We sell backup power to homes and small shops whose mains often fails, and many of them are adding solar panels.
We need a wall-hung low frequency hybrid solar inverter that runs the loads, charges the battery and takes in the panels.

1. Volume: 3,000 a year. Works cost: EUR 320 at most.
2. Output: 3 kW continuous, the trade's usual class, at 230 V, 50 Hz. It must start pumps and fridges: 8 kVA for 20 ms.
3. Battery: 48 V packs, working from 42 to 60 V, with full output from 44 V up. Their 25 mm² cables have lugs for M8; each terminal must bear the standard 135 N cable pull.
4. Charging: at least 25 A from mains and 25 A from panels. Panel strings reach 135 V open circuit.
5. When the mains fails, computers must stay on: 10 ms at most.
6. Size over everything that sticks out: 640 long, 330 wide, 235 mm off the wall.
7. Mass: 21 kg at most, so that one fitter can hang it.
8. It hangs on our wall frames, which have M6 screws with 10 mm heads on a pattern 277 wide by 324 high.
9. Indoors, -10 to 40 °C, full load at 40 °C, IP20, class I, to IEC 62109-1.
10. Mains, load and panel cables have jackets of 8 to 14 mm. The installer connects them with a screwdriver, without opening the main case.
11. It travels in vans: the parts inside must stay put under three times their own weight.
12. If it has a fan, that must be replaceable with the unit on the wall.
13. The owner reads the state and chooses the operating mode on the unit itself.

Our shop punches, lasers, folds, welds and powder coats sheet, machines metal, winds coils and assembles electronics. Regular suppliers offer mouldings, die castings, extrusions, pressings, turned parts, forgings, plating, circuit boards, rubber and cable sets.

# The design

**What 3 kW from a 48 V battery means**

1. *Currents.* With about 240 W lost while inverting, full load at 44 V draws 3,240 / 44 = 74 A. The bridge must make its sine wave from as little as 42 V, so the transformer's low side gets 27.3 V: its crest is 27.3 × 1.414 = 38.6 V. That side carries 3,000 / 27.3 = 110 A, the output 13 A.

2. *Loads.* The transformer comes to about 12.5 kg. I design its seat for four times its weight along the wall, 490 N, and for the three asked for straight off it.

**A heavy ring in a flat box**

3. *Transformer.* A toroid of 33 and 278 turns has a core section of 32 × 75 = 2,400 mm². Flux is 230 / (4.44 × 50 × 278 × 0.0024) = 1.55 T, or about 1.6 T allowing for gaps between the strips. The core alone weighs about 8.3 kg.

4. *Aluminium or copper wire.* The windings hold about 1,130 cm³ of aluminium, 3.1 kg. Copper of equal resistance would weigh 1,130 × 0.61 × 8.96 = 6.2 kg and cost more. Mass and price both choose aluminium, at 1.6 A/mm² in the low winding and 2.1 in the high one.

5. *Layout.* The finished ring is 202 across and 109 high.
   - Beside the 168 mm power board it would need 370 mm of width; the limit is 330.
   - With the bridge on top, its top at 132 plus standoff, board, sink, posts and control board (10 + 2 + 73 + 20 + 2) gives 239 mm; the limit is 235.
   - In line, everything fits a case 518 long and 256 wide. Fan and battery terminals are at one end, then the bridge, then the toroid, with field wiring at the other end. The solar charger runs along one side of the bridge.

6. *Holding the ring.* Plate and clamp disc are 2 mm steel, dished at 45 degrees into the bore over rubber pads, so the ring cannot slide even if the clamp relaxes. At 490 N, 58.5 mm above the floor, the four M5 screws on a 162 mm square see 490 × 58.5 / 162 = 177 N per pair. The M10 bolt ends 74 mm below the cover, so bolt and case cannot close a shorted turn.

**Heat sinks that are also conductors**

7. *Bridge.* Each of four banks has six 100 V, 120 A MOSFETs. An 8 kVA surge puts 293 A rms through the bridge, a crest of 414 / 6 = 69 A each. One earthed sink would need 24 insulating pads and separate busbars. Instead the MOSFET tabs sit bare on three live, tinned aluminium sinks, which carry the current to M6 bolts. The sinks stand at least 6 mm apart, over an insulating film.

8. *One profile.* The bridge sinks and the solar sink are lengths of one 6063 extrusion, 38 × 73 mm with 13 fins along the air flow. That is one die for four pieces. The solar sink uses insulated MOSFETs.

9. *Chokes.* The bridge choke and the solar choke share core, seat and cap. With 17 turns on two rings of permeability 40, the first has 4π × 10⁻⁷ × 40 × 17² × 0.00044 / 0.1445 = 44 µH. The second has 26 turns and about 100 µH.

10. *Air.* One 120 mm fan blows down the fins and round the toroid. About 90 m³/h takes away the 305 W lost with inverter and charger both at full load, at a rise of some 11 K. Side and end perforations total about 12,000 mm², so the air leaves at 2 m/s.

**Battery current past the fan**

11. *Studs.* The lug lies on a brass collar, not on plastic. Collar, sleeve and copper link are clamped metal to metal at 6 kN. A separate disc spring, at about 480 N, holds the mouldings, so their creep cannot loosen the current joint.

12. *Links.* Bars of 25 × 2 mm copper run over the fan: 74 / 50 = 1.5 A/mm², and 2.5 at the 125 A fuse's rating. Cables would need more lugs and ties. The studs are 106 mm apart, in line with the minus terminal and the plus sink, so every bar bends in one plane only.

**Three sources, one installer**

13. *Field wiring.* Three M20 glands, each with a two-screw clamp, lead into a recessed bay with an eight-pole screw block behind its own two-screw cover. The main case stays shut.

14. *Transfer.* The same bridge charges from the mains and inverts, so the transformer stays connected and only relays have to move. A resistor that a relay later bridges limits the transformer's inrush.

15. *Controls.* An LCD, three lamps and four keys sit in the cover. Their lead must be unplugged when the cover comes off.

16. *Case.* At 3,000 a year punched and folded sheet needs no large tools; a cast or moulded case would. The base is a 1.5 mm hat section whose flanges carry the wall slots. The cover is 1.0 mm with four tabs a side. Both are 5052-H32 aluminium, to save mass. At 490 N on the toroid each of two M5 screws pulls at the floor with 177 / 2 = 88.5 N, 47 mm from the fold. Spread over twice that length, less the 31 mm tab slot that cuts the fold beside the rear screws, this gives 88.5 × 47 × 6 / (63 × 1.5²) = 176 MPa; the sheet bears 130. Straight off the floor, three times the transformer's weight pulls at each of the four screws with 368 / 4 = 92 N, which gives 183 MPa. Either load would bend the floor as drawn; in 2 mm sheet the higher stress falls to 103 MPa. The battery end panel stays steel, as it takes the pull of the battery cables.

**Making**

- Battery end panel: DC01 sheet. Other case sheets, bracket, arch: 5052-H32 aluminium. All are punched, folded where needed and powder coated; the bracket is TIG welded to its panel. Clinched nuts and studs go in before coating.
- Copper links: cut, bent, tinned. Battery studs and sleeves: turned brass.
- Hoods, terminal bodies, bushes, fuse holder, choke seats, block, key caps: moulded with draft. One hood mould serves both colours.
- Sinks: extruded, sawn, tapped. Toroid and chokes: wound and varnished.
- Bought: fan, MOSFETs, fuses, protectors, switches, LCD, glands, cable grommets with their ties, fasteners.

**Assembly**

1. Press the hardware into the base; clamp the toroid on its plate and screw it down.
2. Screw MOSFETs to sinks and sinks to the board; solder; fit over the insulating film.
3. Fit choke, filter and solar charger.
4. Build each end panel on the bench, lower it in and screw it to the floor; add the wire arch.
5. Bolt up the power joints, stack the control board on nylon posts, and finish the wiring.
6. Plug in the display, close the cover, fit the terminal cover and clip on the hoods. Pack the two cable grommets.

**Check against the brief**

1. Cost: not costed; the aluminium sheet and its welds have still to be priced as well. Aluminium wire, one sink profile, shared choke parts, one hood mould and folded sheet serve it.
2. 3 kW and 8 kVA: to be tested. At 40 °C I estimate 120 °C in the windings, close to the 125 °C thermal switch. Such switches vary by about 5 K, so it may cut out at full load: one that opens higher, yet below class F's 155 °C, has to be chosen.
3. Battery: M8 studs, met. The working range and full output from 44 V: to be tested. At 135 N on the stud's tip, 135 × 15 / 26.6 = 76 MPa. A lug clamped at 6 kN adds 6,000 / 36.6 = 164, together 240 MPa; half-hard C360 yields at about 310, so the drawing must name that temper. The mouldings that hold the stud are to be tested. Both hoods' cable ways face the same side. If they faced each other, 79 mm apart, the cables would need short or angled lugs. As it is, the minus lug points outward, and the plus cable can bend in the gap, clear of the jack knock-outs.
4. Charging: designed for 30 A from each source and panels to 150 V; to be tested. The solar sink may reach about 85 °C.
5. Transfer: missed for now. I expect about 10 ms from these relays, which leaves no margin. Faster relays for 22 A have to be found, whose release and the controller's time to notice a failure together stay clearly below 10 ms, and the transfer has to be timed.
6. Size: met, 569 × 294 × 209.5 mm over glands, hoods, flanges and screw heads.
7. Mass: about 20.5 kg by estimate. With a case all of steel it would come to about 24 kg, the price of a toroid and chokes that bear full load at 40 °C, and two people would have to hang it. So base, cover, the field wiring's end panel with its bracket and cover, and the wire arch, 5.4 kg in steel, are aluminium: 5.4 × (1 − 2.70 / 7.85) = 3.5 kg less. A unit has to be weighed, as 0.5 kg is little room on an estimate, and the thicker base under 11 takes about 0.2 kg of it.
8. Wall pattern: met, 277 × 324 mm; the 11 mm eyes pass the 10 mm heads, and the 6.5 mm slots take the M6 shanks.
9. IP20: guard rings leave 5.4 mm, other vents 5 mm or less. The hoods' test holes are 4 mm, just enough for a meter's probe; openings of 9 × 15 mm would let a fingertip near the stud, which ends 5 mm below. The cable ways are 20 mm wide round thinner cables, so two slit rubber grommets come in the box. Each fills its way, covers the lug's barrel for 30 mm outside it, and is closed round the cable by a tie. All this is to be tested with the test finger. Class I, the temperature range and the standard: to be tested.
10. Field wiring: met. A screwdriver does for the two cover screws, the terminals and the clamps of the three glands, which take 8 to 14 mm; glands closed by cap nuts would need a spanner as well. A disc shuts each gland until a cable enters.
11. Van loads: missed as drawn. Three times the toroid's weight straight off the wall puts 183 MPa on the floor, and four times along it 176, where the sheet bears 130. The base must become 2 mm thick; then the whole unit is to be tested.
12. Fan: to be tested. The battery end comes off with the unit hanging, but the plus link's bolt needs 12.5 mm of lift and has just that below the control board. That leaves no play, so this bolt must become M6 × 12, which needs 8.5 mm. With the present one, if it binds, the control board must be loosened.
13. Controls: the LCD, lamps and keys are there; the controller's firmware is still to be written, so to be tested.

The model below does not yet have the faster relays named under 5, nor the thermal switch under 2, the studs' temper under 3, the 2 mm base under 11 and the shorter bolt under 12. They hold up its release. The two cable grommets are not drawn, as they sit on the installer's cables.

design.py (build123d, millimetres) builds the pieces and their assembly, and ends with product, the parts list, where each made piece names the folder of its shop programs. Its other words: bodies: what moves as one, the first standing still; joins: how the copies of a body hold; joints: a tree, each at 0 in the pose drawn; after: joints that move first; holds_by: the pair that keeps a setting, or hand, or load; cables: drawn only; order: each copy with the way it comes from, and how far; show: about six seconds of the product at work; stands: false if it is held, hung or bolted down; mounted: what a wall, door or bench holds; comes_out: pulls right out; along: threaded on before the wire is fixed; yearly: how many are made in a year; spec: the ratings, loads, sizes and flows of such a product; drives: what moves each axis; tools: tool points with their payload; harnesses: wires and cables with their ends, holds and runs, cut to length. Part 1 of 3:

FILE: design.py
"""Low frequency hybrid solar inverter-charger: 3 kW, 48 V battery, 230 V 50 Hz, 30 A solar charger."""
import math

from build123d import *


# Ratings
WATTS, MAINS_VOLTS, HZ = 3000, 230, 50
BATTERY_VOLTS, BATTERY_AMPS = 48, 74
MAINS_AMPS, INPUT_AMPS, BRIDGE_AMPS, SOLAR_AMPS, PANEL_AMPS = 13, 22, 110, 30, 24

# Case. The battery end lies at y = 0, the wall flanges on z = 0.
CASE_W, CASE_L = 256, 518
FLOOR_Z, SHOULDER_Z, TOP_Z = 19, 200, 207
BAND_W, BAND_STEP = 178, TOP_Z - SHOULDER_Z  # raised band, its flanks at 45 degrees
BASE_T, COVER_T, PANEL_T = 1.5, 1.0, 1.2  # each bent on an inside radius of its thickness
SEAM = 0.2
CLEAR = {3: 3.4, 4: 4.5, 5: 5.5, 6: 6.6, 8: 8.5, 10: 11}  # clearance hole by thread
BOARD_HOLE = {3: 3.2, 4: 4.3, 5: 5.3}
PITCH = {3: 0.5, 4: 0.7, 5: 0.8, 6: 1, 8: 1.25, 10: 1.5}

# Base
OVER_FLANGES, FLANGE_CORNER = 294, 3
KEYHOLE_X, KEYHOLE_YS = 138.5, (97, 421)  # for M6 wall screws
KEYHOLE_L, KEYHOLE_W, KEYHOLE_EYE = 30, 6.5, 11
WALL_HOLE, WALL_HOLES_APART = 5.5, 48
TAB_YS, TAB_L, TAB_H, TAB_PLAY = (65, 230, 340, 455), 29, 6, 1
EARTH_STUDS = [(-108, 462), (108, 462), (-39, 232)]  # input, output, the neutral's bond

# Cover
VENT_Y, VENT_Z, VENT_D = 392.5, 104.5, 3  # groups of five holes
VENT_PITCH, VENT_COUNT = (19.1, 17.4), (10, 8)
COVER_SCREW_YS, TOP_SCREW_X, SIDE_SCREW_Z = (8.5, 504), 76, 78
COVER_SCREW_HOLE = 5.5  # M4, with room for the scatter of cover, panels and base

# End panels
PANEL_SET_BACK = 0.5
DC_Y, AC_Y = PANEL_SET_BACK, CASE_L - PANEL_SET_BACK  # outer faces
FLANGE_PAST_SCREW = 8
FLOOR_SCREW_XS = (-112, 112)  # driven from inside, so that the battery end and its fan come off with the unit on the wall
SLOTS_AT, SLOT_PITCH, SLOT_COUNT, SLOT_L, SLOT_W = (82, 89), (5.85, 30), (12, 4), 22, 3.5
JACK_XS, JACK_Z, JACK_SIZE = (66.5, 98.5), 167, (15, 18)  # knock-outs for RJ45 jacks
SERIAL_AT, SERIAL_SIZE = (-112, 85), (11, 30)  # knock-out for a nine-pin D-sub, its seam
KNOCKOUT_STEP = 0.8
OUTLET_D, OUTLET_PITCH, OUTLETS = 5, 8.5, [((35, 168), (17, 6)), ((-108, 58), (3, 7)), ((108, 58), (3, 7))]  # fields by middle and count
PROTECTOR_XS, PROTECTOR_Z, PROTECTOR_NECK = (-100, -65), 154, 12  # input, output
ROCKER_AT = (-82.5, 184)

# Fan, 120 x 120 x 38 with holes on 105, and its guard
FAN_X, FAN_Z = -39.5, 86
FAN_S, FAN_T, FAN_P, FAN_HOLE, FAN_FLANGE = 120, 38, 105, 4.3, 5
FAN_BORE, FAN_HUB, FAN_BLADES, FAN_STRUT = 115.6, 54, 7, 4.5
FAN_OPENING = 116
GUARD_WIRE, GUARD_RINGS, GUARD_FIRST_R, GUARD_PITCH = 1.6, 8, 7.5, 7
GUARD_RING_Z = 3.2  # the rings' middle, off the panel
GUARD_V_R, GUARD_BEND_R, GUARD_EYE_R, GUARD_EYE_ARC = 6, 2.4, 3.3, 290
GUARD_CRANK_FROM, GUARD_CRANK = 58.5, 35

# Battery terminals: M8 studs for lugs with an 8.4 hole
TERMINALS_APART, TERMINAL_Z = 106, 169
MINUS_X, PLUS_X = FAN_X - TERMINALS_APART / 2, FAN_X + TERMINALS_APART / 2
HOOD_W, HOOD_H, HOOD_DEPTH, HOOD_WALL, HOOD_R = 27, 32, 30, 1.5, 6
HOOD_CABLE_HOLE, HOOD_CABLE_Z = 20, 15
PROBE_HOLE = 4  # over the stud's end, for a meter's probe
EAR_L, EAR_W, EAR_T, EAR_Y = 10, 14, 9, -3.5
CATCH_L, CATCH_ZS, CATCH_REACH = 6, (4.4, 5.8, 7.8), 14.95  # two nubs on the terminal body: foot, crest and lead-in
NOTCH_Z, NOTCH_REACH = 5.4, 15  # inside the hood; their edges stay 0.3 up the nubs' ramps and draw it onto the panel
DRAFT, INSIDE_R = 0.5, 0.5  # of the mouldings
BODY_W, BODY_H, BODY_T, BODY_FLOOR, BODY_WALL, BODY_CORE = 23.4, 28.6, 8, 3, 1.6, 4
SPIGOT, SPIGOT_L, SPIGOT_RELIEF, BUSH_S, BUSH_T = 16, 4, 0.6, 30, 4
STUD_D, STUD_HEX, STUD_COLLAR, STUD_OUT, STUD_IN, STUD_CHAMFER = 8, 17, 7, 15, 28, 0.8
STUD_FACE, STUD_BEVEL = 16, (2, 1)  # the collar's flat faces, and how far out and back its corners are turned off
DISC_SPRING, DISC_SPRING_ROOM = (12.2, 25, 0.7, 1.6), 1.2  # DIN 2093 C 25: bore, across, thick, high when free
SLEEVE_D, SLEEVE_BORE, SLEEVE_FLANGE, SLEEVE_FLANGE_T, SLEEVE_CHAMFER = 12, 8.2, 22, 5, 0.3
SLEEVE_L = BODY_FLOOR + PANEL_T + BUSH_T + DISC_SPRING_ROOM

# Power stage. The plus sink carries both upper banks, each phase sink one lower bank, on heat-conducting paste; all three are live, and tinned
STANDOFF_L, POWER_T, BOARD_T, BOARD_CORNER = 10, 2, 1.6, 2
EARTH_GAP = 3.2  # on the boards, from the battery's and panels' circuit to earthed metal: 3 for a 4 kV impulse, and a screw's play
DECK_Z = FLOOR_Z - BASE_T + STANDOFF_L  # underside of all that stands on the base's standoffs
SINK_Z = DECK_Z + POWER_T
SINK_W, SINK_SPINE, SINK_BOSS = 38, 6, 14
FIN_T, FIN_PITCH, FINS, FIN_TAPER, FIN_ROOT_R = 1.5, 5.5, 13, 0.8, 1  # a fin is thicker at its root than at its tip by the taper
SINK_H, SINK_BOSS_H = FINS * FIN_PITCH + FIN_T, 2 * FIN_PITCH + FIN_T
SINK_TOP = SINK_Z + SINK_H
BANK, SOLAR_FETS, FET_PITCH, FET_HOLE_Z = 6, 8, 11.5, 20
SENSOR_Z, SENSOR_LUG_T, SENSOR_L, SENSOR_D = FET_HOLE_Z + 5 * FIN_PITCH, 0.8, 13, 3.6  # ring-lug thermistors
FET_LEAD_OFF, FET_LEAD_PITCH = 2.6, 2.54
TO_220, TO_220F = (1.3, 4.5, 3.6), (2.6, 4.7, 3.2)  # thickness of tab and body, screw hole
BRIDGE_Y, SHORT_SINK_L, SOLAR_SINK_L, SINK_GAP = 143, 70, 93, 6
BANK_OFF = (SHORT_SINK_L + SINK_GAP) / 2
LONG_SINK_L = 2 * SHORT_SINK_L + SINK_GAP
PHASE_FACE_X, PLUS_FACE_X = MINUS_X - SINK_BOSS / 2, PLUS_X + SINK_BOSS / 2
SINK_SCREW_PITCH, POST_OFF, POST_L = 23, 12, 20  # three M4 on conical washers press each bank onto its land
LUG_Z = SINK_H - SINK_BOSS_H / 2
POWER_AT, POWER_SIZE, POWER_HOLES = (FAN_X, 132), (168, 174), (157, 81, 2, 3)
CONTROL_AT, CONTROL_SIZE, CONTROL_Z = (-13, BRIDGE_Y), (220, 146), SINK_TOP + POST_L
CONTROL_NOTCH = (61.5, 56)  # off its front right corner, for the gate ribbon
FILTER_AT, FILTER_SIZE, FILTER_HOLES = (6, 248), (72, 52), (60, 40, 2, 2)
FILTER_PADS_Y, FILTER_PADS_APART = 227.5, 27.5
SOLAR_AT, SOLAR_SIZE, SOLAR_HOLES_APART, SOLAR_HOLE_YS = (85, 157), (76, 266), 64, (30, 181, 284)
SOLAR_SINK_AT, SOLAR_CHOKE_AT = (68, 84.5), (85, 208)
FILM_SIZE, FILM_T, FILM_HOLE = (171, 178), 0.5, 7.5

# Parts that take large holes in the boards
WIRE_HOLE, COIL_PADS = 4.4, [(53, 154), (114, 234)]  # start, finish
AMP_SENSORS, AMP_SENSOR_PITCH, AMP_SENSOR_SLOT = [(30, 170), (51, 170)], 10, (6, 2)  # load, high winding
RIBBON_Y = 95

# Battery links, 2.5 A/mm2 at the fuse's rating
BAR_W, BAR_T, BAR_END, MINUS_END = 25, 2, 9, 7.5
BAR_PLAY = 2  # slots take up the scatter of bends, panel and board
LINK_Z, LINK_DROP_Y = 155.5, 48  # middle planes of the run over the fan and of the drop behind it
MINUS_BOLT_Y, PLUS_BOLT_Y = 58.5, 78

# Fuse holder (strip holder 30, M5), moulded over two studs; link and fuse are clamped to a stud's collar, not to the plastic
FUSE_Z, FUSE_HOLES, FUSE_BLADE = 129.5, 30, 1
FUSE_STUD_D, FUSE_STUD_L, FUSE_STUD_CHAMFER = 5, 13, 0.5
FUSE_COLLAR_D, FUSE_COLLAR_H, FUSE_FOOT_HEX, FUSE_FOOT_H = 8.5, 1.5, 10, 3
HOLDER_WALL, HOLDER_L, HOLDER_DEPTH, HOLDER_BOSS, HOLDER_RIB, HOLDER_CORNER = 2, 47, 6, 15, 1.5, 1
HOLDER_CHANNEL = BAR_W + 2 * INSIDE_R  # between the rails that keep the links in line
HOLDER_W, HOLDER_UNDERSIDE = HOLDER_CHANNEL + 2 * HOLDER_WALL, -SEAM - HOLDER_WALL

# Screw terminals on the boards
POST_TERMINAL = {4: (9, 10, 6, 2), 5: (10, 14, 7, 2), 6: (13, 14, 5, 3)}  # by thread: across, high, pitch of its pins, pins a side
POST_TERMINAL_HOLE, RING_T = 2.4, 1  # a ring lug lies between face and washer; lugs are 0.8 to 2 thick by their wire
BOARD_TERMINALS = [(MINUS_X, MINUS_BOLT_Y), (-12, MINUS_BOLT_Y)]  # M6: battery minus, the solar charger's minus
SOLAR_TERMINALS = [(88, 284), (103, 284), (53.5, 70)]  # M4: panel plus and minus, charge minus
CHARGE_FUSE_AT = (69, 269)  # a strip fuse across two M5 terminals; the charge lead lies on its left blade

# Toroid: 27.3 V to 230 V at 1.6 T, wound with aluminium and insulated to class F. At 3 kW it loses 150 W, and its windings rise 80 K
LOW_TURNS, HIGH_TURNS, TOROID_WIRE, LOW_STRANDS = 33, 278, 2.8, 11
TOROID_Y = 382
# Each layer's outside: inner radius, outer radius, height, corner radius. Turns and tape are drawn as solid layers
CORE = (56, 88, 75, 0)
CORE_WRAP = (55, 89, 77, 1)
HIGH_WINDING = (46, 94, 89, 7)
BARRIER = (45, 95, 91, 8)
LOW_WINDING = (31, 100, 107, 16)
OUTER_WRAP = (30, 101, 109, 17)
LEADS_R, LOW_LEAD_ANGLES, HIGH_LEAD_ANGLES = 74, (176, 160), (340, 347)  # copper leads rise from the top, from bimetal crimps under the wrap
LOW_LEAD_D, HIGH_LEAD_D, VARNISH_HOLE = 11, 6, 2
CREEPAGE = 6  # the low winding's turns are parted so far round the sleeved mains leads
PLATE_SIZE, PLATE_T, PLATE_CORNER, PLATE_HOLES, NECK_CORNER = (176, 176), 2, 6, (162, 162, 2, 2), 0.5
PAD_D, PAD_T, PAD_SKIRT = 124, 2, 8  # the skirt lines the rounded mouth of the bore
DISC_D, DISC_T = 118, 2
MOUTH_R = OUTER_WRAP[0] + OUTER_WRAP[3]  # where that mouth meets the toroid's flat face
DISH_DEPTH, DISH_FLOOR_R = 23, 6  # plate and disc are dished at 45 degrees and seat in the skirts, so the toroid cannot slide
BOLT_L = 90  # drawn up until the spring washer is flat, 2 kN
CUTOUT_SIZE, CUTOUT_ANGLE = (20, 7.5, 3.7), 125  # thermal switch on the winding, in the lee
PLATE_TOP = FLOOR_Z + PLATE_T
TOROID_Z = PLATE_TOP + PAD_T + OUTER_WRAP[2] / 2
TOROID_TOP = TOROID_Z + OUTER_WRAP[2] / 2
DISH_Z = TOROID_TOP + PAD_T + DISC_T - DISH_DEPTH

# Chokes, each on two rings. The one in a transformer lead has 44 uH, and 25 at the crest of full load; the solar charger's has 100 uH
CHOKE_WIRE, CHOKE_TURNS, CHOKE_STRANDS, SOLAR_TURNS, SOLAR_STRANDS = 1.9, 17, 8, 26, 4
CHOKE_CORE, CHOKE_WINDING = (17.5, 28.5, 20, 0), (10, 32, 49, 4.5)
CHOKE_STACK = (*CHOKE_CORE[:2], 2 * CHOKE_CORE[2], 0)
CHOKE_LEADS_R, CHOKE_LEAD_ANGLES, SOLAR_LEAD_ANGLES = 27, (235, 170), (235, 350)
CHOKE_AT, CHOKE_PLATE, CHOKE_HOLES = (-83, 257), (70, 70), (58, 58, 2, 2)
CHOKE_CAP_D, CHOKE_CAP_T = 42, 2
SEAT_D, SEAT_T, SEAT_H, PILOT_D, PILOT_BORE = 56, 2, 53, 19.6, 15.6  # the seat lifts the winding off its board, and its pilot fills the bore
CHOKE_TOP = SINK_Z + SEAT_T + CHOKE_WINDING[2]
CUSHION_T, CUSHION_BORE = 3, 20  # drawn free; the cap lands on the pilot and squeezes it by a third

# Field terminals: barrier block, M4 at 13. From -x: L, N, earth in; L, N, earth out; solar plus, minus.
POLES, POLE_PITCH, POLE_SCREWS_APART = 8, 13, 16
POLE_LINK, POLE_LINK_T, POLE_LINK_CORNER = (10.2, 27), 4, 2
BLOCK_W, BLOCK_H, BLOCK_WALL, BLOCK_RIB = 28, 8, 2, 3.4
BLOCK_FOOT, BLOCK_FOOT_T = (132, 16), 2.5
PEG_D, PEG_HOLE, PEG_HEAD_D, PEG_HEAD_H = 3, 3.3, 5, 1.2  # heat-staked over each link
BLOCK_BARRIER_W, BLOCK_BARRIER_H, BLOCK_HOLES_APART, BLOCK_Z = 34, 20, 120, 112
BAY_W, BAY_H, BAY_Z, BAY_DEPTH, BAY_FLANGE, BAY_SCREWS_APART = 144, 108, 80, 27, 18, 166
BAY_Y = AC_Y - PANEL_T - BAY_DEPTH  # the face that carries the block
BAY_WINDOW, LID_Z, LID_SIZE, LID_T, LID_CORNER = (BAY_W - 6, 74), 97, (182, 84), 1.5, 3
GLAND_HOLE, GLAND_PITCH, GLAND_Z = 20.3, 39, 39  # gland hole M20, below the lid: the jackets end in the glands, and only single cores turn up to the block
GLAND_D, GLAND_BORE, GLAND_THREAD_L, GLAND_COLLAR, GLAND_JAWS, GLAND_L = 20, 14, 9, 4, (30, 7, 6), 22  # the clamp's jaws: across, deep, apart when open

# Display
OVERLAY_Y, OVERLAY_W, OVERLAY_L, OVERLAY_R, OVERLAY_T = 121, 73, 196, 30, 0.3
SCREEN_Y, SCREEN_W, SCREEN_L, WINDOW_LAP = 92, 40, 70, 2
WINDOW_SIZE = (SCREEN_W + 2 * WINDOW_LAP, SCREEN_L + 2 * WINDOW_LAP)
SCREEN_OPENING, KEY_OPENING = (WINDOW_SIZE[0] + 1, WINDOW_SIZE[1] + 1), 13.5  # in the cover, roomy, as the overlay is laid to suit the keys
KEYS_Y, KEYS_R, KEY_D, KEY_HOLE, KEY_PROUD, KEY_H, KEY_WALL, KEY_BOSS_WALL = 166.5, 13.5, 12, 12.8, 1.2, 4.5, 1.5, 1
KEY_BRIM, KEY_BRIM_T = 14.5, 1  # keeps the cap under the cover
KEY_SOCKET, KEY_GRIP, KEY_RIBS, KEY_RIB_R = 3.6, 3.25, 3, 0.3  # ribs in the socket crush on the switch's stem
LAMPS_R, LAMP_ANGLES, LAMP_D = 23, (70, 205, 290), 2
DISPLAY_AT, DISPLAY_SIZE = (0, 122), (68, 150)
DISPLAY_HOLES = [(x, y) for y in (56, 142, 190) for x in (-29, 29)]  # under the overlay
DISPLAY_TOP = TOP_Z - STANDOFF_L
LCD_SIZE, LCD_FEET, LCD_PINS, LCD_PIN_PITCH, LCD_HEADERS_APART = (46, 76, 6), 2.5, 8, 2.54, 72  # soldered in by a header at each end
TACT_H, TACT_BODY_H, TACT_STEM, TACT_PINS, TACT_TRAVEL = 9.5, 3.5, 3.5, (6.5, 4.5, 2, 2), 0.25
ROCKER_CUT, ROCKER_DEPTH, ROCKER_PIVOT, ROCKER_TILT = (19.2, 13), 12.5, 1, 10
PROTECTOR_BODY, PROTECTOR_TABS_APART, PROTECTOR_TRIP = (14, 29, 30), 18, 3

# Cable tie mounts
TIE_MOUNT, TIE_FOOT_T, TIE_BRIDGE, TIE_MOUNT_H, TIE_TUNNEL = 19, 1.5, 9, 4.5, (4, 1.8)
EARTH_TIE_AT, PANEL_TIE_X, PANEL_TIE_YS, DATA_TIE_AT, SWITCH_TIE_AT = (104, 99), 114, (420, 350), (34, 85), (-110, 206)
DISPLAY_TIE_AT, DISPLAY_SOCKET_AT = (-22, 121), (-28, 120)  # on the control board, and right above it under the display board

# Wire arch: a strap across the case, to which the mains and transformer leads are tied
ARCH_Y, ARCH_W, ARCH_SPAN, ARCH_TOP, ARCH_FOOT, ARCH_SCREW_X = 305, 20, 244, 156, 20, 110
ARCH_TIE_XS, ARCH_TIE_Z, TIE_SLOT, TIE_SLOTS_APART, DRIVER_HOLE = (-92, -40, 45), 108, (6, 3), 12, 11  # ties on its beam and on its left leg

# Standard fasteners by thread
PAN_HEAD = {3: (5.6, 2.4), 4: (8, 3.1), 5: (9.5, 3.7)}  # across, high
TRUSS_HEAD, TRUSS_RIM = {4: (9.4, 2.5), 4.8: (10.8, 2.8)}, 0.5
HEX_HEAD = {5: (8, 3.5), 6: (10, 4)}  # across flats, high
NUT = {5: (8, 4.7), 8: (13, 6.8), 10: (16, 8.4), 12: (15, 2.5), 20: (26, 6)}  # across flats, high
WASHER = {3: (3.2, 7, 0.5), 4: (4.3, 9, 0.8), 5: (5.3, 10, 1), 6: (6.4, 12, 1.6), 8: (8.4, 16, 1.6), 10: (10.5, 20, 2)}  # bore, across, thick
SPRING_WASHER = {3: (3.1, 6.2, 0.8), 4: (4.1, 7.6, 0.9), 5: (5.1, 9.2, 1.2), 6: (6.1, 11.8, 1.6), 8: (8.1, 14.8, 2), 10: (10.2, 18.1, 2.2)}
CONICAL_WASHER = {4: (4.3, 9, 1), 6: (6.4, 14, 1.5), 8: (8.4, 18, 2)}  # DIN 6796, pressed flat
TOOTHED_WASHER, WASHER_TEETH = (5.3, 10, 0.6), 8
FLANGE_NUT = (5, 11.8, 1)  # M5: high, its flange across and thick
CLINCH = {4: (5.4, 7.9), 5: (6.4, 8.7)}  # shank, body
STANDOFF_D = {3: 4.2, 4: 7.1}

LINK_Y = DC_Y - BODY_FLOOR + SLEEVE_L + SLEEVE_FLANGE_T  # where a link lies on its stud's sleeve
ON_FLOOR, HANGING = (Align.CENTER, Align.CENTER, Align.MIN), (Align.CENTER, Align.CENTER, Align.MAX)
TO_FRONT, TO_REAR, TO_LEFT, TO_RIGHT, TO_WALL = Rot(90, 0, 0), Rot(-90, 0, 0), Rot(0, -90, 0), Rot(0, 90, 0), Rot(180, 0, 0)


def grid(centre, pitch_x, pitch_y, count_x, count_y):
    """The points of a rectangular pattern about its centre."""
    return [(centre[0] + (i - (count_x - 1) / 2) * pitch_x, centre[1] + (j - (count_y - 1) / 2) * pitch_y) for i in range(count_x) for j in range(count_y)]


def polar(centre, radius, angles):
    """Points on a circle."""
    return [(centre[0] + radius * math.cos(math.radians(a)), centre[1] + radius * math.sin(math.radians(a))) for a in angles]


def about(origin, points):
    """Points of the case's plan, as seen from a piece's origin."""
    return [(p[0] - origin[0], p[1] - origin[1]) for p in points]


def plan(places):
    """Where places lie in the case's plan."""
    return [(p.position.X, p.position.Y) for p in places]


VENT_GROUPS = grid((VENT_Y, VENT_Z), *VENT_PITCH, *VENT_COUNT)
VENT_HOLES = VENT_GROUPS + [p for group in VENT_GROUPS for p in grid(group, VENT_PITCH[0] / 2, VENT_PITCH[1] / 2, 2, 2)]
FAN_SCREWS = grid((FAN_X, FAN_Z), FAN_P, FAN_P, 2, 2)
FLOOR_SCREWS = [(x, y) for y in COVER_SCREW_YS for x in FLOOR_SCREW_XS]
PLATE_SCREWS = grid((0, TOROID_Y), *PLATE_HOLES)
ARCH_SCREWS = grid((0, ARCH_Y), 2 * ARCH_SCREW_X, 0, 2, 1)
SOLAR_SCREWS = [screw for y in SOLAR_HOLE_YS for screw in grid((SOLAR_AT[0], y), SOLAR_HOLES_APART, 0, 2, 1)]
DECK_SCREWS = grid(POWER_AT, *POWER_HOLES) + SOLAR_SCREWS + grid(CHOKE_AT, *CHOKE_HOLES) + grid(FILTER_AT, *FILTER_HOLES)
FILTER_PADS = grid((FILTER_AT[0], FILTER_PADS_Y), FILTER_PADS_APART, 0, 2, 1)
FUSE_TERMINALS = grid(CHARGE_FUSE_AT, FUSE_HOLES, 0, 2, 1)
GLANDS = grid((0, GLAND_Z), GLAND_PITCH, 0, 3, 1)
POSTS = grid((FAN_X, BRIDGE_Y), TERMINALS_APART, 2 * (BANK_OFF + POST_OFF), 2, 2)
KEYS = polar((0, KEYS_Y), KEYS_R, (0, 90, 180, 270))
LAMPS = polar((0, KEYS_Y), LAMPS_R, LAMP_ANGLES)
FUSE_STUDS = grid((0, 0), 0, FUSE_HOLES, 1, 2)
POLE_XS = [x for x, _ in grid((0, 0), POLE_PITCH, 0, POLES, 1)]
FET_YS, SOLAR_FET_YS = ([y for _, y in grid((0, 0), 0, FET_PITCH, 1, count)] for count in (BANK, SOLAR_FETS))
SINK_SCREW_YS = (-SINK_SCREW_PITCH, 0, SINK_SCREW_PITCH)
POST_TERMINAL_PINS = {d: [pin for pin in grid((0, 0), pitch, pitch, count, count) if any(pin)] for d, (_, _, pitch, count) in POST_TERMINAL.items()}
# A bank's place: the foot of its sink's flat face, with the fins toward +x
LOWER_BANKS = [Pos(PHASE_FACE_X, BRIDGE_Y + y, SINK_Z) for y in (-BANK_OFF, BANK_OFF)]
UPPER_BANKS = [Pos(PLUS_FACE_X, BRIDGE_Y + y, SINK_Z) * Rot(0, 0, 180) for y in (-BANK_OFF, BANK_OFF)]
SOLAR_BANK = Pos(*SOLAR_SINK_AT, SINK_Z)
BRIDGE_BANKS = LOWER_BANKS + UPPER_BANKS


def folded(points, thickness, radii=()):
    """The section of bent sheet whose middle plane runs through the points; the inside radii are its thickness, if not given."""
    with BuildSketch() as section:
        with BuildLine():
            FilletPolyline(*points, radius=[r + thickness / 2 for r in radii] or 1.5 * thickness)
        trace(line_width=thickness)
    return section.sketch


def symmetric(half):
    """A run of points and its mirror image about x = 0, from left to right."""
    return [(-x, z) for x, z in reversed(half)] + half


# ---------------------------------------------------------------- case
MITRE = math.tan(math.radians(22.5))
WEB_X = CASE_W / 2 + SEAM + BASE_T / 2
BASE_LINE = symmetric([(WEB_X, FLOOR_Z - BASE_T / 2), (WEB_X, BASE_T / 2), (OVER_FLANGES / 2, BASE_T / 2)])
BAND_X, SIDE_X = BAND_W / 2 - MITRE * COVER_T / 2, (CASE_W - COVER_T) / 2
COVER_LINE = symmetric([(BAND_X, TOP_Z - COVER_T / 2), (BAND_X + BAND_STEP, SHOULDER_Z - COVER_T / 2), (SIDE_X, SHOULDER_Z - COVER_T / 2), (SIDE_X, FLOOR_Z)])
INSIDE_X, INSIDE_Z = CASE_W / 2 - COVER_T, TOP_Z - COVER_T
TAB_SLOT_X, TAB_SLOT_Z = INSIDE_X - 0.5, FLOOR_Z - 2 * BASE_T - SEAM  # the slots take in the whole bend
BASE_HOLES = [(CLINCH[4][0], FLOOR_SCREWS + ARCH_SCREWS), (STANDOFF_D[4], DECK_SCREWS), (CLINCH[5][0], PLATE_SCREWS), (5, EARTH_STUDS)]
COVER_HOLES = [(KEY_OPENING, KEYS), (VENT_D, LAMPS), (STANDOFF_D[3], DISPLAY_HOLES), (COVER_SCREW_HOLE, [(side * TOP_SCREW_X, y) for side in (-1, 1) for y in COVER_SCREW_YS])]


def make_base():
    with BuildPart() as base:
        extrude(Plane.XZ * folded(BASE_LINE, BASE_T), amount=CASE_L, dir=(0, 1, 0))
        ends = base.edges().filter_by(Axis.Z).group_by(Axis.X)
        fillet(ends[0] + ends[-1], FLANGE_CORNER)
        with BuildSketch():
            with Locations(*[(side * KEYHOLE_X, y) for side in (-1, 1) for y in KEYHOLE_YS]):
                SlotOverall(KEYHOLE_L, KEYHOLE_W, rotation=90)
                Circle(KEYHOLE_EYE / 2)
                with GridLocations(0, WALL_HOLES_APART, 1, 2):
                    Circle(WALL_HOLE / 2)
            for d, points in BASE_HOLES:
                with Locations(*points):
                    Circle(d / 2)
        extrude(amount=FLOOR_Z, mode=Mode.SUBTRACT)
        with BuildSketch(Plane.XY.offset(TAB_SLOT_Z)):  # slots for the cover's tabs
            with Locations(*[(TAB_SLOT_X, y) for y in TAB_YS]):
                Rectangle(4 * BASE_T, TAB_L + 2 * TAB_PLAY, align=(Align.MIN, Align.CENTER))
            mirror(about=Plane.YZ)
        extrude(amount=FLOOR_Z - TAB_SLOT_Z, dir=(0, 0, 1), mode=Mode.SUBTRACT)
    return base.part


def make_cover():
    with BuildPart() as cover:
        extrude(Plane.XZ * folded(COVER_LINE, COVER_T), amount=CASE_L, dir=(0, 1, 0))
        with Locations(*[(side * SIDE_X, y, FLOOR_Z) for side in (-1, 1) for y in TAB_YS]):
            Box(COVER_T, TAB_L, TAB_H, align=HANGING)
        with BuildSketch(Plane.XY.offset(TOP_Z)):
            with Locations((0, SCREEN_Y)):
                Rectangle(*SCREEN_OPENING)
            for d, points in COVER_HOLES:
                with Locations(*points):
                    Circle(d / 2)
        extrude(amount=-COVER_T, mode=Mode.SUBTRACT)
        with BuildSketch(Plane.YZ):
            with Locations(*VENT_HOLES):
                Circle(VENT_D / 2)
            with Locations(*[(y, SIDE_SCREW_Z) for y in COVER_SCREW_YS]):
                Circle(COVER_SCREW_HOLE / 2)
        extrude(amount=CASE_W, both=True, mode=Mode.SUBTRACT)
    return cover.part


PANEL_BEND = 2 * PANEL_T  # from a flange's outer face to where the web is flat
PANEL_SHOULDER_Z, PANEL_FLANK_X = SHOULDER_Z - COVER_T - SEAM, BAND_W / 2 + BAND_STEP - 0.5
PANEL_TOP_X = PANEL_FLANK_X - (INSIDE_Z - PANEL_BEND - PANEL_SHOULDER_Z)
PANEL_WEB = symmetric([(PANEL_TOP_X, INSIDE_Z - PANEL_BEND), (PANEL_FLANK_X, PANEL_SHOULDER_Z), (INSIDE_X - PANEL_BEND, PANEL_SHOULDER_Z), (INSIDE_X - PANEL_BEND, FLOOR_Z + PANEL_BEND)])
TOP_FLANGE_W, FOOT_FLANGE_W = BAND_W - 3, 2 * (INSIDE_X - PANEL_BEND - 1)
SIDE_FLANGE_ZS = (FLOOR_Z + PANEL_BEND + 1, PANEL_SHOULDER_Z - 1)


def end_panel(screw):
    """A blank end panel, its outer face on z = 0 and y up, with four flanges whose screws lie so far behind that face."""
    half, back = PANEL_T / 2, screw + FLANGE_PAST_SCREW
    with BuildPart() as panel:
        with BuildSketch():
            Polygon(*reversed(PANEL_WEB), align=None)
        extrude(amount=-PANEL_T)
        for edge, inward, width in ((INSIDE_Z, -1, TOP_FLANGE_W), (FLOOR_Z, 1, FOOT_FLANGE_W)):
            line = [(edge + inward * 2 * PANEL_BEND, -half), (edge + inward * half, -half), (edge + inward * half, -back)]
            extrude(Plane.YZ * folded(line, PANEL_T), amount=width / 2, both=True)
        line = symmetric([(INSIDE_X - half, -half), (INSIDE_X - half, -back)])
        extrude(Plane.XZ.offset(-SIDE_FLANGE_ZS[0]) * folded(line, PANEL_T), amount=SIDE_FLANGE_ZS[1] - SIDE_FLANGE_ZS[0], dir=(0, 1, 0))
        with Locations(*[(x, FLOOR_Z, -screw) for x in FLOOR_SCREW_XS]):
            Cylinder(CLEAR[4] / 2, 3 * PANEL_T, rotation=(90, 0, 0), mode=Mode.SUBTRACT)
        with Locations(*[(side * TOP_SCREW_X, INSIDE_Z, -screw) for side in (-1, 1)]):
            Cylinder(CLINCH[4][0] / 2, 3 * PANEL_T, rotation=(90, 0, 0), mode=Mode.SUBTRACT)
        with Locations((0, SIDE_SCREW_Z, -screw)):
            Cylinder(CLINCH[4][0] / 2, CASE_W, rotation=(0, 90, 0), mode=Mode.SUBTRACT)
    return panel.part


def make_dc_panel():
    with BuildPart() as panel:
        add(end_panel(COVER_SCREW_YS[0] - DC_Y))
        with BuildSketch():
            with Locations((FAN_X, FAN_Z)):
                Circle(FAN_OPENING / 2)
            with Locations(*FAN_SCREWS):
                Circle(CLEAR[5] / 2)
            with Locations(*grid(SLOTS_AT, *SLOT_PITCH, *SLOT_COUNT)):
                SlotOverall(SLOT_L, SLOT_W, rotation=90)
            with Locations((MINUS_X, TERMINAL_Z), (PLUS_X, TERMINAL_Z)):
                Rectangle(SPIGOT + 2 * SEAM, SPIGOT + 2 * SEAM)
        extrude(amount=-PANEL_T, mode=Mode.SUBTRACT)
        with BuildSketch() as knockouts:  # sheared part way in, and left shut
            with Locations(*[(x, JACK_Z) for x in JACK_XS]):
                Rectangle(*JACK_SIZE)
            with Locations(SERIAL_AT):
                Rectangle(*SERIAL_SIZE)
        extrude(amount=-PANEL_T - KNOCKOUT_STEP)
        extrude(knockouts.sketch, amount=-KNOCKOUT_STEP, mode=Mode.SUBTRACT)
    return panel.part


def make_ac_panel():
    with BuildPart() as panel:
        add(end_panel(AC_Y - COVER_SCREW_YS[1]))
        with BuildSketch(Plane((0, 0, 0), x_dir=(-1, 0, 0), z_dir=(0, 0, -1))):  # as seen from inside the case
            with Locations((0, LID_Z)):
                Rectangle(*BAY_WINDOW)
                with GridLocations(BAY_SCREWS_APART, 0, 2, 1):
                    Circle(CLEAR[4] / 2)
            with Locations(*GLANDS):
                Circle(GLAND_HOLE / 2)
            with Locations(*[hole for at, count in OUTLETS for hole in grid(at, OUTLET_PITCH, OUTLET_PITCH, *count)]):
                Circle(OUTLET_D / 2)
            with Locations(*[(x, PROTECTOR_Z) for x in PROTECTOR_XS]):
                Circle(PROTECTOR_NECK / 2 + SEAM)
            with Locations(ROCKER_AT):
                Rectangle(*ROCKER_CUT, rotation=90)
        extrude(amount=PANEL_T, mode=Mode.SUBTRACT)
    return panel.part


BRACKET_LINE = symmetric([((BAY_W + PANEL_T) / 2, -PANEL_T / 2), ((BAY_W + PANEL_T) / 2, BAY_DEPTH - PANEL_T / 2), (BAY_W / 2 + PANEL_T + BAY_FLANGE, BAY_DEPTH - PANEL_T / 2)])
LID_HOLES = [(CLEAR[4], grid((0, 0), BAY_SCREWS_APART, 0, 2, 1))]


def make_terminal_bracket():
    with BuildPart() as bracket:
        extrude(Plane.XZ * folded(BRACKET_LINE, PANEL_T), amount=BAY_H / 2, both=True)
        with BuildSketch():
            with Locations(*grid((0, BAY_Z - LID_Z), BAY_SCREWS_APART, 0, 2, 1), *grid((0, BAY_Z - BLOCK_Z), BLOCK_HOLES_APART, 0, 2, 1)):
                Circle(CLINCH[4][0] / 2)
        extrude(amount=BAY_DEPTH, both=True, mode=Mode.SUBTRACT)
    return bracket.part


ARCH_LINE = symmetric([((ARCH_SPAN - BASE_T) / 2, ARCH_TOP - BASE_T / 2), ((ARCH_SPAN - BASE_T) / 2, FLOOR_Z + BASE_T / 2), (ARCH_SPAN / 2 - ARCH_FOOT, FLOOR_Z + BASE_T / 2)])


def make_wire_arch():
    with BuildPart() as arch:
        extrude(Plane.XZ * folded(ARCH_LINE, BASE_T), amount=ARCH_W / 2, both=True)
        with BuildSketch(Plane.XY.offset(FLOOR_Z)):
            with GridLocations(2 * ARCH_SCREW_X, 0, 2, 1):
                Circle(COVER_SCREW_HOLE / 2)
        extrude(amount=BASE_T, mode=Mode.SUBTRACT)
        with BuildSketch(Plane.XY.offset(ARCH_TOP)):
            with GridLocations(2 * ARCH_SCREW_X, 0, 2, 1):
                Circle(DRIVER_HOLE / 2)
            with Locations(*[(x, 0) for x in ARCH_TIE_XS]), GridLocations(TIE_SLOTS_APART, 0, 2, 1):
                SlotOverall(*TIE_SLOT, rotation=90)
        extrude(amount=-BASE_T, mode=Mode.SUBTRACT)
        with BuildSketch(Plane.YZ.offset(-ARCH_SPAN / 2)):
            with Locations((0, ARCH_TIE_Z)), GridLocations(0, TIE_SLOTS_APART, 1, 2):
                SlotOverall(*TIE_SLOT)
        extrude(amount=BASE_T, mode=Mode.SUBTRACT)
    return arch.part


def plate(size, thickness, holes, corner=BOARD_CORNER):
    """A flat rectangular piece on z = 0 with holes, given as (diameter, points)."""
    with BuildPart() as flat:
        with BuildSketch():
            RectangleRounded(*size, corner)
            for d, points in holes:
                with Locations(*points):
                    Circle(d / 2, mode=Mode.SUBTRACT)
        extrude(amount=thickness)
    return flat.part


def ring(bore, across, thickness):
    """A flat ring on z = 0."""
    with BuildPart() as flat:
        Cylinder(across / 2, thickness, align=ON_FLOOR)
        Hole(bore / 2)
    return flat.part


def make_terminal_cover():
    return plate(LID_SIZE, LID_T, LID_HOLES, LID_CORNER)


# ---------------------------------------------------------------- fan guard
def make_guard_ring(number):
    with BuildPart() as hoop:
        Torus(GUARD_FIRST_R + (number - 1) * GUARD_PITCH, GUARD_WIRE / 2)
    return hoop.part


CRANK = math.radians(GUARD_CRANK)
CRANK_L = (GUARD_RING_Z + GUARD_WIRE / 2 - 2 * GUARD_BEND_R * (1 - math.cos(CRANK))) / math.sin(CRANK)
NECK = math.acos(GUARD_BEND_R / (GUARD_BEND_R + GUARD_EYE_R))
NECK_L = FAN_P / math.sqrt(2) - (GUARD_BEND_R + GUARD_EYE_R) * math.sin(NECK) - GUARD_CRANK_FROM - 2 * GUARD_BEND_R * math.sin(CRANK) - CRANK_L * math.cos(CRANK)
# Half a leg, from the point of its V: straight, turn about the wire, bend, radius
GUARD_LEG = [(0, 0, 45, GUARD_V_R), (GUARD_CRANK_FROM - GUARD_V_R, 90, GUARD_CRANK, GUARD_BEND_R), (CRANK_L, 180, GUARD_CRANK, GUARD_BEND_R),
             (NECK_L, 90, math.degrees(NECK), GUARD_BEND_R), (0, 180, GUARD_EYE_ARC, GUARD_EYE_R)]


def guard_leg_path():
    """The middle line of half a leg."""
    at, heading, toward = Vector(GUARD_V_R * (math.sqrt(2) - 1), 0, GUARD_RING_Z + GUARD_WIRE), Vector(0, 1, 0), Vector(1, 0, 0)
    with BuildLine() as path:
        for straight, turn, bend, radius in GUARD_LEG:
            if straight:
                at = Line(at, at + heading * straight) @ 1
            toward = toward.rotate(Axis((0, 0, 0), heading), turn)
            centre, axis = at + toward * radius, Axis((0, 0, 0), heading.cross(toward))
            at = ThreePointArc(at, centre - toward.rotate(axis, bend / 2) * radius, centre - toward.rotate(axis, bend) * radius) @ 1
            heading, toward = heading.rotate(axis, bend), toward.rotate(axis, bend)
    return path.wire()


def make_guard_leg():
    path = guard_leg_path()
    with BuildPart() as leg:
        with BuildSketch(Plane(path @ 0, z_dir=path % 0)):
            Circle(GUARD_WIRE / 2)
        sweep(path=path)
        mirror(about=Plane.XZ)
    return leg.part


# ---------------------------------------------------------------- battery terminals and links
def hood_room():
    """The hollow of a hood."""
    with BuildPart() as room:
        with BuildSketch():
            Rectangle(HOOD_W - 2 * HOOD_WALL, HOOD_H - 2 * HOOD_WALL)
        extrude(amount=HOOD_DEPTH - HOOD_WALL, taper=DRAFT)
        fillet(room.edges().group_by(Axis.Z)[-1].filter_by(Axis.X), HOOD_R - HOOD_WALL)
        sides = room.faces().sort_by(Axis.X)
        fillet([e for e in sides[0].edges() + sides[-1].edges() if e.center().Z > 1], INSIDE_R)
    return room.part


def cable_way():
    """The round cable hole of a hood, whose lower rim is the terminal body's sill."""
    with BuildSketch() as way:
        with Locations((0, HOOD_CABLE_Z)):
            Circle(HOOD_CABLE_HOLE / 2)
        Rectangle(HOOD_CABLE_HOLE, HOOD_CABLE_Z, align=(Align.CENTER, Align.MIN))  # open to the rim, so that the hood goes on over a bolted lug
    return way.sketch


def hood_notches():
    """A cut from a hood's open side that leaves a notch for a nub in each uncut wall."""
    with BuildPart() as cut:
        with BuildSketch(Plane.YZ.offset(CATCH_L / 2 + 1)):
            with Locations((0, NOTCH_Z)):
                Rectangle(2 * NOTCH_REACH, BODY_T + SEAM - NOTCH_Z, align=(Align.CENTER, Align.MIN))
        extrude(amount=-HOOD_W)
    return cut.part


def make_hood():
    with BuildPart() as hood:
        with BuildSketch():
            Rectangle(HOOD_W, HOOD_H)
        extrude(amount=HOOD_DEPTH, taper=DRAFT)
        fillet(hood.edges().group_by(Axis.Z)[-1].filter_by(Axis.X), HOOD_R)
        sides = hood.faces().sort_by(Axis.X)
        fillet([e for e in sides[0].edges() + sides[-1].edges() if e.center().Z > 1], 0.8)
        with BuildSketch():  # the ear that it is pulled by
            with Locations((HOOD_W / 2, EAR_Y)):
                RectangleRounded(2 * EAR_L, EAR_W, 4)
        extrude(amount=EAR_T, taper=DRAFT)
        fillet([e for e in hood.edges(Select.NEW) if e.center().Z > 1 and abs(e.center().X - HOOD_W / 2) < SEAM], INSIDE_R)
        for z, less in ((0, 0), (EAR_T - HOOD_WALL, SEAM)):
            with BuildSketch(Plane.XY.offset(z)):
                with Locations(((HOOD_W + EAR_L - HOOD_WALL) / 2, EAR_Y)):
                    RectangleRounded(EAR_L - HOOD_WALL - less, EAR_W - 2 * HOOD_WALL - less, 4 - HOOD_WALL)
        loft(mode=Mode.SUBTRACT)
        fillet(hood.edges(Select.LAST).group_by(Axis.Z)[-1], INSIDE_R)
        add(hood_room(), mode=Mode.SUBTRACT)
        add(hood_notches(), mode=Mode.SUBTRACT)
        extrude(Plane.YZ * cable_way(), amount=-HOOD_W, dir=(1, 0, 0), mode=Mode.SUBTRACT)
        Hole(PROBE_HOLE / 2)
    return hood.part


def make_terminal_body():
    with BuildPart() as body:
        with BuildSketch():
            RectangleRounded(BODY_W, BODY_H, 1)
            RectangleRounded(HOOD_W / 2, HOOD_CABLE_HOLE - 2 * SEAM, INSIDE_R, align=(Align.MAX, Align.CENTER))  # the sill shuts the hood's open side under the lug
        extrude(amount=BODY_T, taper=DRAFT)
        with BuildSketch(Plane.YZ.offset(-BODY_W / 2 + SEAM)):
            with Locations((0, HOOD_CABLE_Z)):
                Circle(HOOD_CABLE_HOLE / 2)
        extrude(amount=-HOOD_W, mode=Mode.SUBTRACT)
        with BuildSketch():  # a relief keeps the radius at the spigot's root off the panel's edge
            RectangleRounded(SPIGOT + 4 * SPIGOT_RELIEF, SPIGOT + 4 * SPIGOT_RELIEF, 2)
        extrude(amount=SPIGOT_RELIEF, taper=2 * DRAFT, mode=Mode.SUBTRACT)
        with BuildSketch(Plane.XY.offset(SPIGOT_RELIEF)):  # keyed in the panel
            RectangleRounded(SPIGOT, SPIGOT, 1)
        extrude(amount=-SPIGOT_L - SPIGOT_RELIEF, taper=DRAFT)
        fillet(body.edges().filter_by_position(Axis.Z, SPIGOT_RELIEF - 0.01, SPIGOT_RELIEF + 0.01), INSIDE_R)
        with BuildSketch(Plane.XY.offset(BODY_T)) as pockets:  # cored ends, and the pocket that keeps the stud from turning
            with GridLocations(0, BODY_H - 2 * BODY_WALL - BODY_CORE, 1, 2):
                Rectangle(BODY_W - 2 * BODY_WALL, BODY_CORE)
            RegularPolygon(STUD_HEX / 2 + BODY_WALL, 6, major_radius=False, rotation=30, mode=Mode.SUBTRACT)
            Rectangle(BODY_WALL, BODY_H, mode=Mode.SUBTRACT)
            RegularPolygon((STUD_HEX + 0.3) / 2, 6, major_radius=False, rotation=30)
            fillet(pockets.vertices(), INSIDE_R + SEAM)
        extrude(amount=BODY_FLOOR - BODY_T, taper=DRAFT, mode=Mode.SUBTRACT)
        fillet(body.edges(Select.LAST).group_by(Axis.Z)[0], INSIDE_R)
        with BuildSketch(Plane.YZ):  # nubs, ramped both ways
            Polygon(*zip((BODY_H / 2 - 0.1, CATCH_REACH, BODY_H / 2 - 0.1), CATCH_ZS), align=None)
            mirror(about=Plane.YZ)
        extrude(amount=CATCH_L / 2, both=True)
        Hole(SLEEVE_D / 2 + 0.1)
    return body.part


def make_terminal_bush():
    with BuildPart() as bush:
        with BuildSketch():
            RectangleRounded(BUSH_S, BUSH_S, 6)
        extrude(amount=BUSH_T, taper=2 * DRAFT)
        with BuildSketch():
            RectangleRounded(SPIGOT + 2 * SEAM, SPIGOT + 2 * SEAM, 1)
        extrude(amount=BUSH_T, taper=2 * DRAFT, mode=Mode.SUBTRACT)
    return bush.part


def make_stud_sleeve():  # z = 0 is the face on the stud's collar
    with BuildPart() as sleeve:
        Cylinder(SLEEVE_D / 2, SLEEVE_L, align=ON_FLOOR)
        with Locations((0, 0, SLEEVE_L)):
            Cylinder(SLEEVE_FLANGE / 2, SLEEVE_FLANGE_T, align=ON_FLOOR)
        Hole(SLEEVE_BORE / 2)
        chamfer(sleeve.edges().group_by(Axis.Z)[0].sort_by(SortBy.RADIUS)[0], SLEEVE_CHAMFER)  # clears the radius at the collar
    return sleeve.part


def make_battery_stud():  # stud M8; z = 0 is the face that the lug lies on
    with BuildPart() as stud:
        with BuildSketch(Plane.XZ):
            r, (out, back) = STUD_FACE / 2, STUD_BEVEL
            Polygon((0, 0), (0, -STUD_COLLAR), (r, -STUD_COLLAR), (r + out, back - STUD_COLLAR), (r + out, -back), (r, 0), align=None)
        revolve(axis=Axis.Z)
        with BuildSketch():
            RegularPolygon(STUD_HEX / 2, 6, major_radius=False)
        extrude(amount=-STUD_COLLAR, mode=Mode.INTERSECT)
        Cylinder(STUD_D / 2, STUD_OUT, align=ON_FLOOR)
        Cylinder(STUD_D / 2, STUD_COLLAR + STUD_IN, align=HANGING)
        ends = stud.edges().filter_by(GeomType.CIRCLE).sort_by(Axis.Z)
        chamfer([ends[0], ends[-1]], STUD_CHAMFER)
    return stud.part


# The links' middle lines, as (y, z) in the case
OVER_FAN = [(LINK_Y + BAR_T / 2, TERMINAL_Z + BAR_W / 2), (LINK_Y + BAR_T / 2, LINK_Z), (LINK_DROP_Y, LINK_Z)]
MINUS_FOOT_Z = SINK_Z + POST_TERMINAL[6][1]
MINUS_LINE = [*OVER_FAN, (LINK_DROP_Y, MINUS_FOOT_Z + BAR_T / 2), (MINUS_BOLT_Y + MINUS_END, MINUS_FOOT_Z + BAR_T / 2)]
FUSE_ZS = (FUSE_Z + FUSE_HOLES / 2, FUSE_Z - FUSE_HOLES / 2)
PLUS_LINE = [*OVER_FAN, (LINK_DROP_Y, FUSE_ZS[0] - BAR_END)]
ANGLE_LINE = [(LINK_DROP_Y, FUSE_ZS[1] + BAR_END), (LINK_DROP_Y, SINK_TOP + BAR_T / 2), (PLUS_BOLT_Y + BAR_END, SINK_TOP + BAR_T / 2)]
STUD_SLOT, PLUS_SLOT = (CLEAR[8], BAR_PLAY, LINK_Y, TERMINAL_Z), (CLEAR[6], BAR_PLAY, PLUS_BOLT_Y, SINK_TOP)
MINUS_HOLE = (CLEAR[6], 0, MINUS_BOLT_Y, MINUS_FOOT_Z)  # the long drop gives enough by itself
UPPER_FUSE_HOLE, LOWER_FUSE_HOLE = ((CLEAR[FUSE_STUD_D], 0, LINK_DROP_Y, z) for z in FUSE_ZS)


def bar(line, level_holes, upright_holes):
    """A bent copper bar with holes (diameter, play along the bar, y, z) along y and along z."""
    with BuildPart() as link:
        extrude(Plane.YZ * folded(line, BAR_T), amount=BAR_W / 2, both=True)
        for holes, tilt in ((level_holes, 90), (upright_holes, 0)):
            for d, play, y, z in holes:
                with BuildSketch(Pos(0, y, z) * Rot(tilt, 0, 0)):
                    if play:
                        SlotOverall(d + play, d, rotation=90)
                    else:
                        Circle(d / 2)
                extrude(amount=1.5 * BAR_T, both=True, mode=Mode.SUBTRACT)
    return link.part


def make_minus_link():
    return bar(MINUS_LINE, [STUD_SLOT], [MINUS_HOLE])


def make_plus_link():
    return bar(PLUS_LINE, [STUD_SLOT, UPPER_FUSE_HOLE], [])


def make_fuse_angle():
    return bar(ANGLE_LINE, [LOWER_FUSE_HOLE], [PLUS_SLOT])

def make_fuse_stud():  # z = 0 is the face that the link lies on
    with BuildPart() as stud:
        Cylinder(FUSE_STUD_D / 2, FUSE_STUD_L, align=ON_FLOOR)
        chamfer(stud.edges().group_by(Axis.Z)[-1], FUSE_STUD_CHAMFER)
        Cylinder(FUSE_COLLAR_D / 2, FUSE_COLLAR_H, align=HANGING)
        with BuildSketch(Plane.XY.offset(-FUSE_COLLAR_H)):  # the buried foot neither turns nor pulls out
            RegularPolygon(FUSE_FOOT_HEX / 2, 6, major_radius=False)
        extrude(amount=-FUSE_FOOT_H)
    return stud.part


def fuse_holder_body():
    """The holder before its studs take their room."""
    with BuildPart() as body:
        with BuildSketch(Plane.XY.offset(HOLDER_UNDERSIDE)):
            RectangleRounded(HOLDER_W, HOLDER_L, HOLDER_CORNER)
        extrude(amount=HOLDER_WALL + BAR_T, taper=2 * DRAFT)
        with BuildSketch(Plane.XY.offset(BAR_T - SEAM)):
            Rectangle(HOLDER_CHANNEL, 2 * HOLDER_L)
        extrude(amount=-BAR_T, taper=2 * DRAFT, mode=Mode.SUBTRACT)
        with BuildSketch(Plane.XY.offset(HOLDER_UNDERSIDE)) as bosses:
            with Locations(*FUSE_STUDS):
                Circle(HOLDER_BOSS / 2)
            Rectangle(HOLDER_RIB, FUSE_HOLES)
            fillet(bosses.vertices().filter_by_position(Axis.X, -HOLDER_RIB, HOLDER_RIB), HOLDER_CORNER)
        extrude(amount=-HOLDER_DEPTH - HOLDER_UNDERSIDE, taper=2 * DRAFT)
        fillet([e for e in body.edges() if e.is_interior], INSIDE_R)
    return body.part


def make_fuse_holder():
    with BuildPart() as holder:
        add(fuse_holder_body())
        with Locations(*FUSE_STUDS):
            add(make_fuse_stud(), mode=Mode.SUBTRACT)
    return holder.part


# ---------------------------------------------------------------- heat sinks and boards
TAP_DEPTH = {4: 9.5, 6: 14}
PLUS_SINK = (LONG_SINK_L, FET_YS, (-BANK_OFF, BANK_OFF), (-BANK_OFF - POST_OFF, BANK_OFF + POST_OFF), [-BANK_OFF], [BRIDGE_Y - PLUS_BOLT_Y], [0])
PHASE_SINK = (SHORT_SINK_L, FET_YS, [0], (-POST_OFF, POST_OFF), [0])
SOLAR_SINK = (SOLAR_SINK_L, SOLAR_FET_YS, [0], [], [], [], [0])


def sink_outline():
    """The corners (x, z) of the profile, whose fins taper toward their tips."""
    corners, gap = [(0, 0), (SINK_BOSS, 0)], FIN_PITCH - FIN_T
    mouth, foot = gap / 2 + FIN_TAPER / 4, gap / 2 - FIN_TAPER / 4
    for k in range(FINS):
        z = FIN_T + gap / 2 + k * FIN_PITCH
        root = SINK_SPINE if SINK_BOSS_H < z < SINK_H - SINK_BOSS_H else SINK_BOSS
        groove = [(SINK_W, z - mouth), (root, z - foot), (root, z + foot), (SINK_W, z + mouth)]
        corners += groove if k else groove[2:]
    return corners + [(SINK_W, SINK_H), (0, SINK_H)]


def heat_sink(length, fets, banks, posts=(), lugs=(), bolts=(), sensors=()):
    """A length of the one profile, tapped along y for banks of MOSFETs, for posts and bolts on top and for lugs and thermistors on its flat face."""
    with BuildPart() as sink:
        with BuildSketch(Plane.XZ) as profile:
            Polygon(*sink_outline(), align=None)
            fillet([v for v in profile.vertices() if 1 < v.X < SINK_W - 1 and v.Y > 1], FIN_ROOT_R)
        extrude(amount=length / 2, both=True)
        with Locations(*[Pos(0, bank + y, FET_HOLE_Z) * TO_LEFT for bank in banks for y in fets], *[Pos(0, y, SENSOR_Z) * TO_LEFT for y in sensors]):
            Hole(3 / 2, SINK_SPINE + FIN_ROOT_R)
        with Locations(*[Pos(SINK_BOSS / 2, bank + y, 0) * TO_WALL for bank in banks for y in SINK_SCREW_YS]):
            Hole(4 / 2, TAP_DEPTH[4])
        for y in posts:
            with Locations((SINK_BOSS / 2, y, SINK_H)):
                Hole(4 / 2, TAP_DEPTH[4])
        for y in lugs:
            with Locations(Pos(0, y, LUG_Z) * TO_LEFT):
                Hole(6 / 2, TAP_DEPTH[6])
        for y in bolts:
            with Locations((SINK_BOSS / 2, y, SINK_H)):
                Hole(6 / 2, TAP_DEPTH[6])
    return sink.part


def make_plus_sink():
    return heat_sink(*PLUS_SINK)


def make_phase_sink():
    return heat_sink(*PHASE_SINK)


def make_solar_sink():
    return heat_sink(*SOLAR_SINK)


def sink_screws(banks):
    """Where the screws that hold sinks to their board enter it."""
    return [bank * Pos(SINK_BOSS / 2, y, -POWER_T) * TO_WALL for bank in banks for y in SINK_SCREW_YS]


def bank_holes(banks, fets):
    """A board's holes for sinks and MOSFETs."""
    leads = [bank * Pos(-FET_LEAD_OFF, y + k * FET_LEAD_PITCH) for bank in banks for y in fets for k in (-1, 0, 1)]
    return [(BOARD_HOLE[4], plan(sink_screws(banks))), (1.1, plan(leads))]


def terminal_holes(d, terminals):
    return POST_TERMINAL_HOLE, [(x + u, y + v) for x, y in terminals for u, v in POST_TERMINAL_PINS[d]]
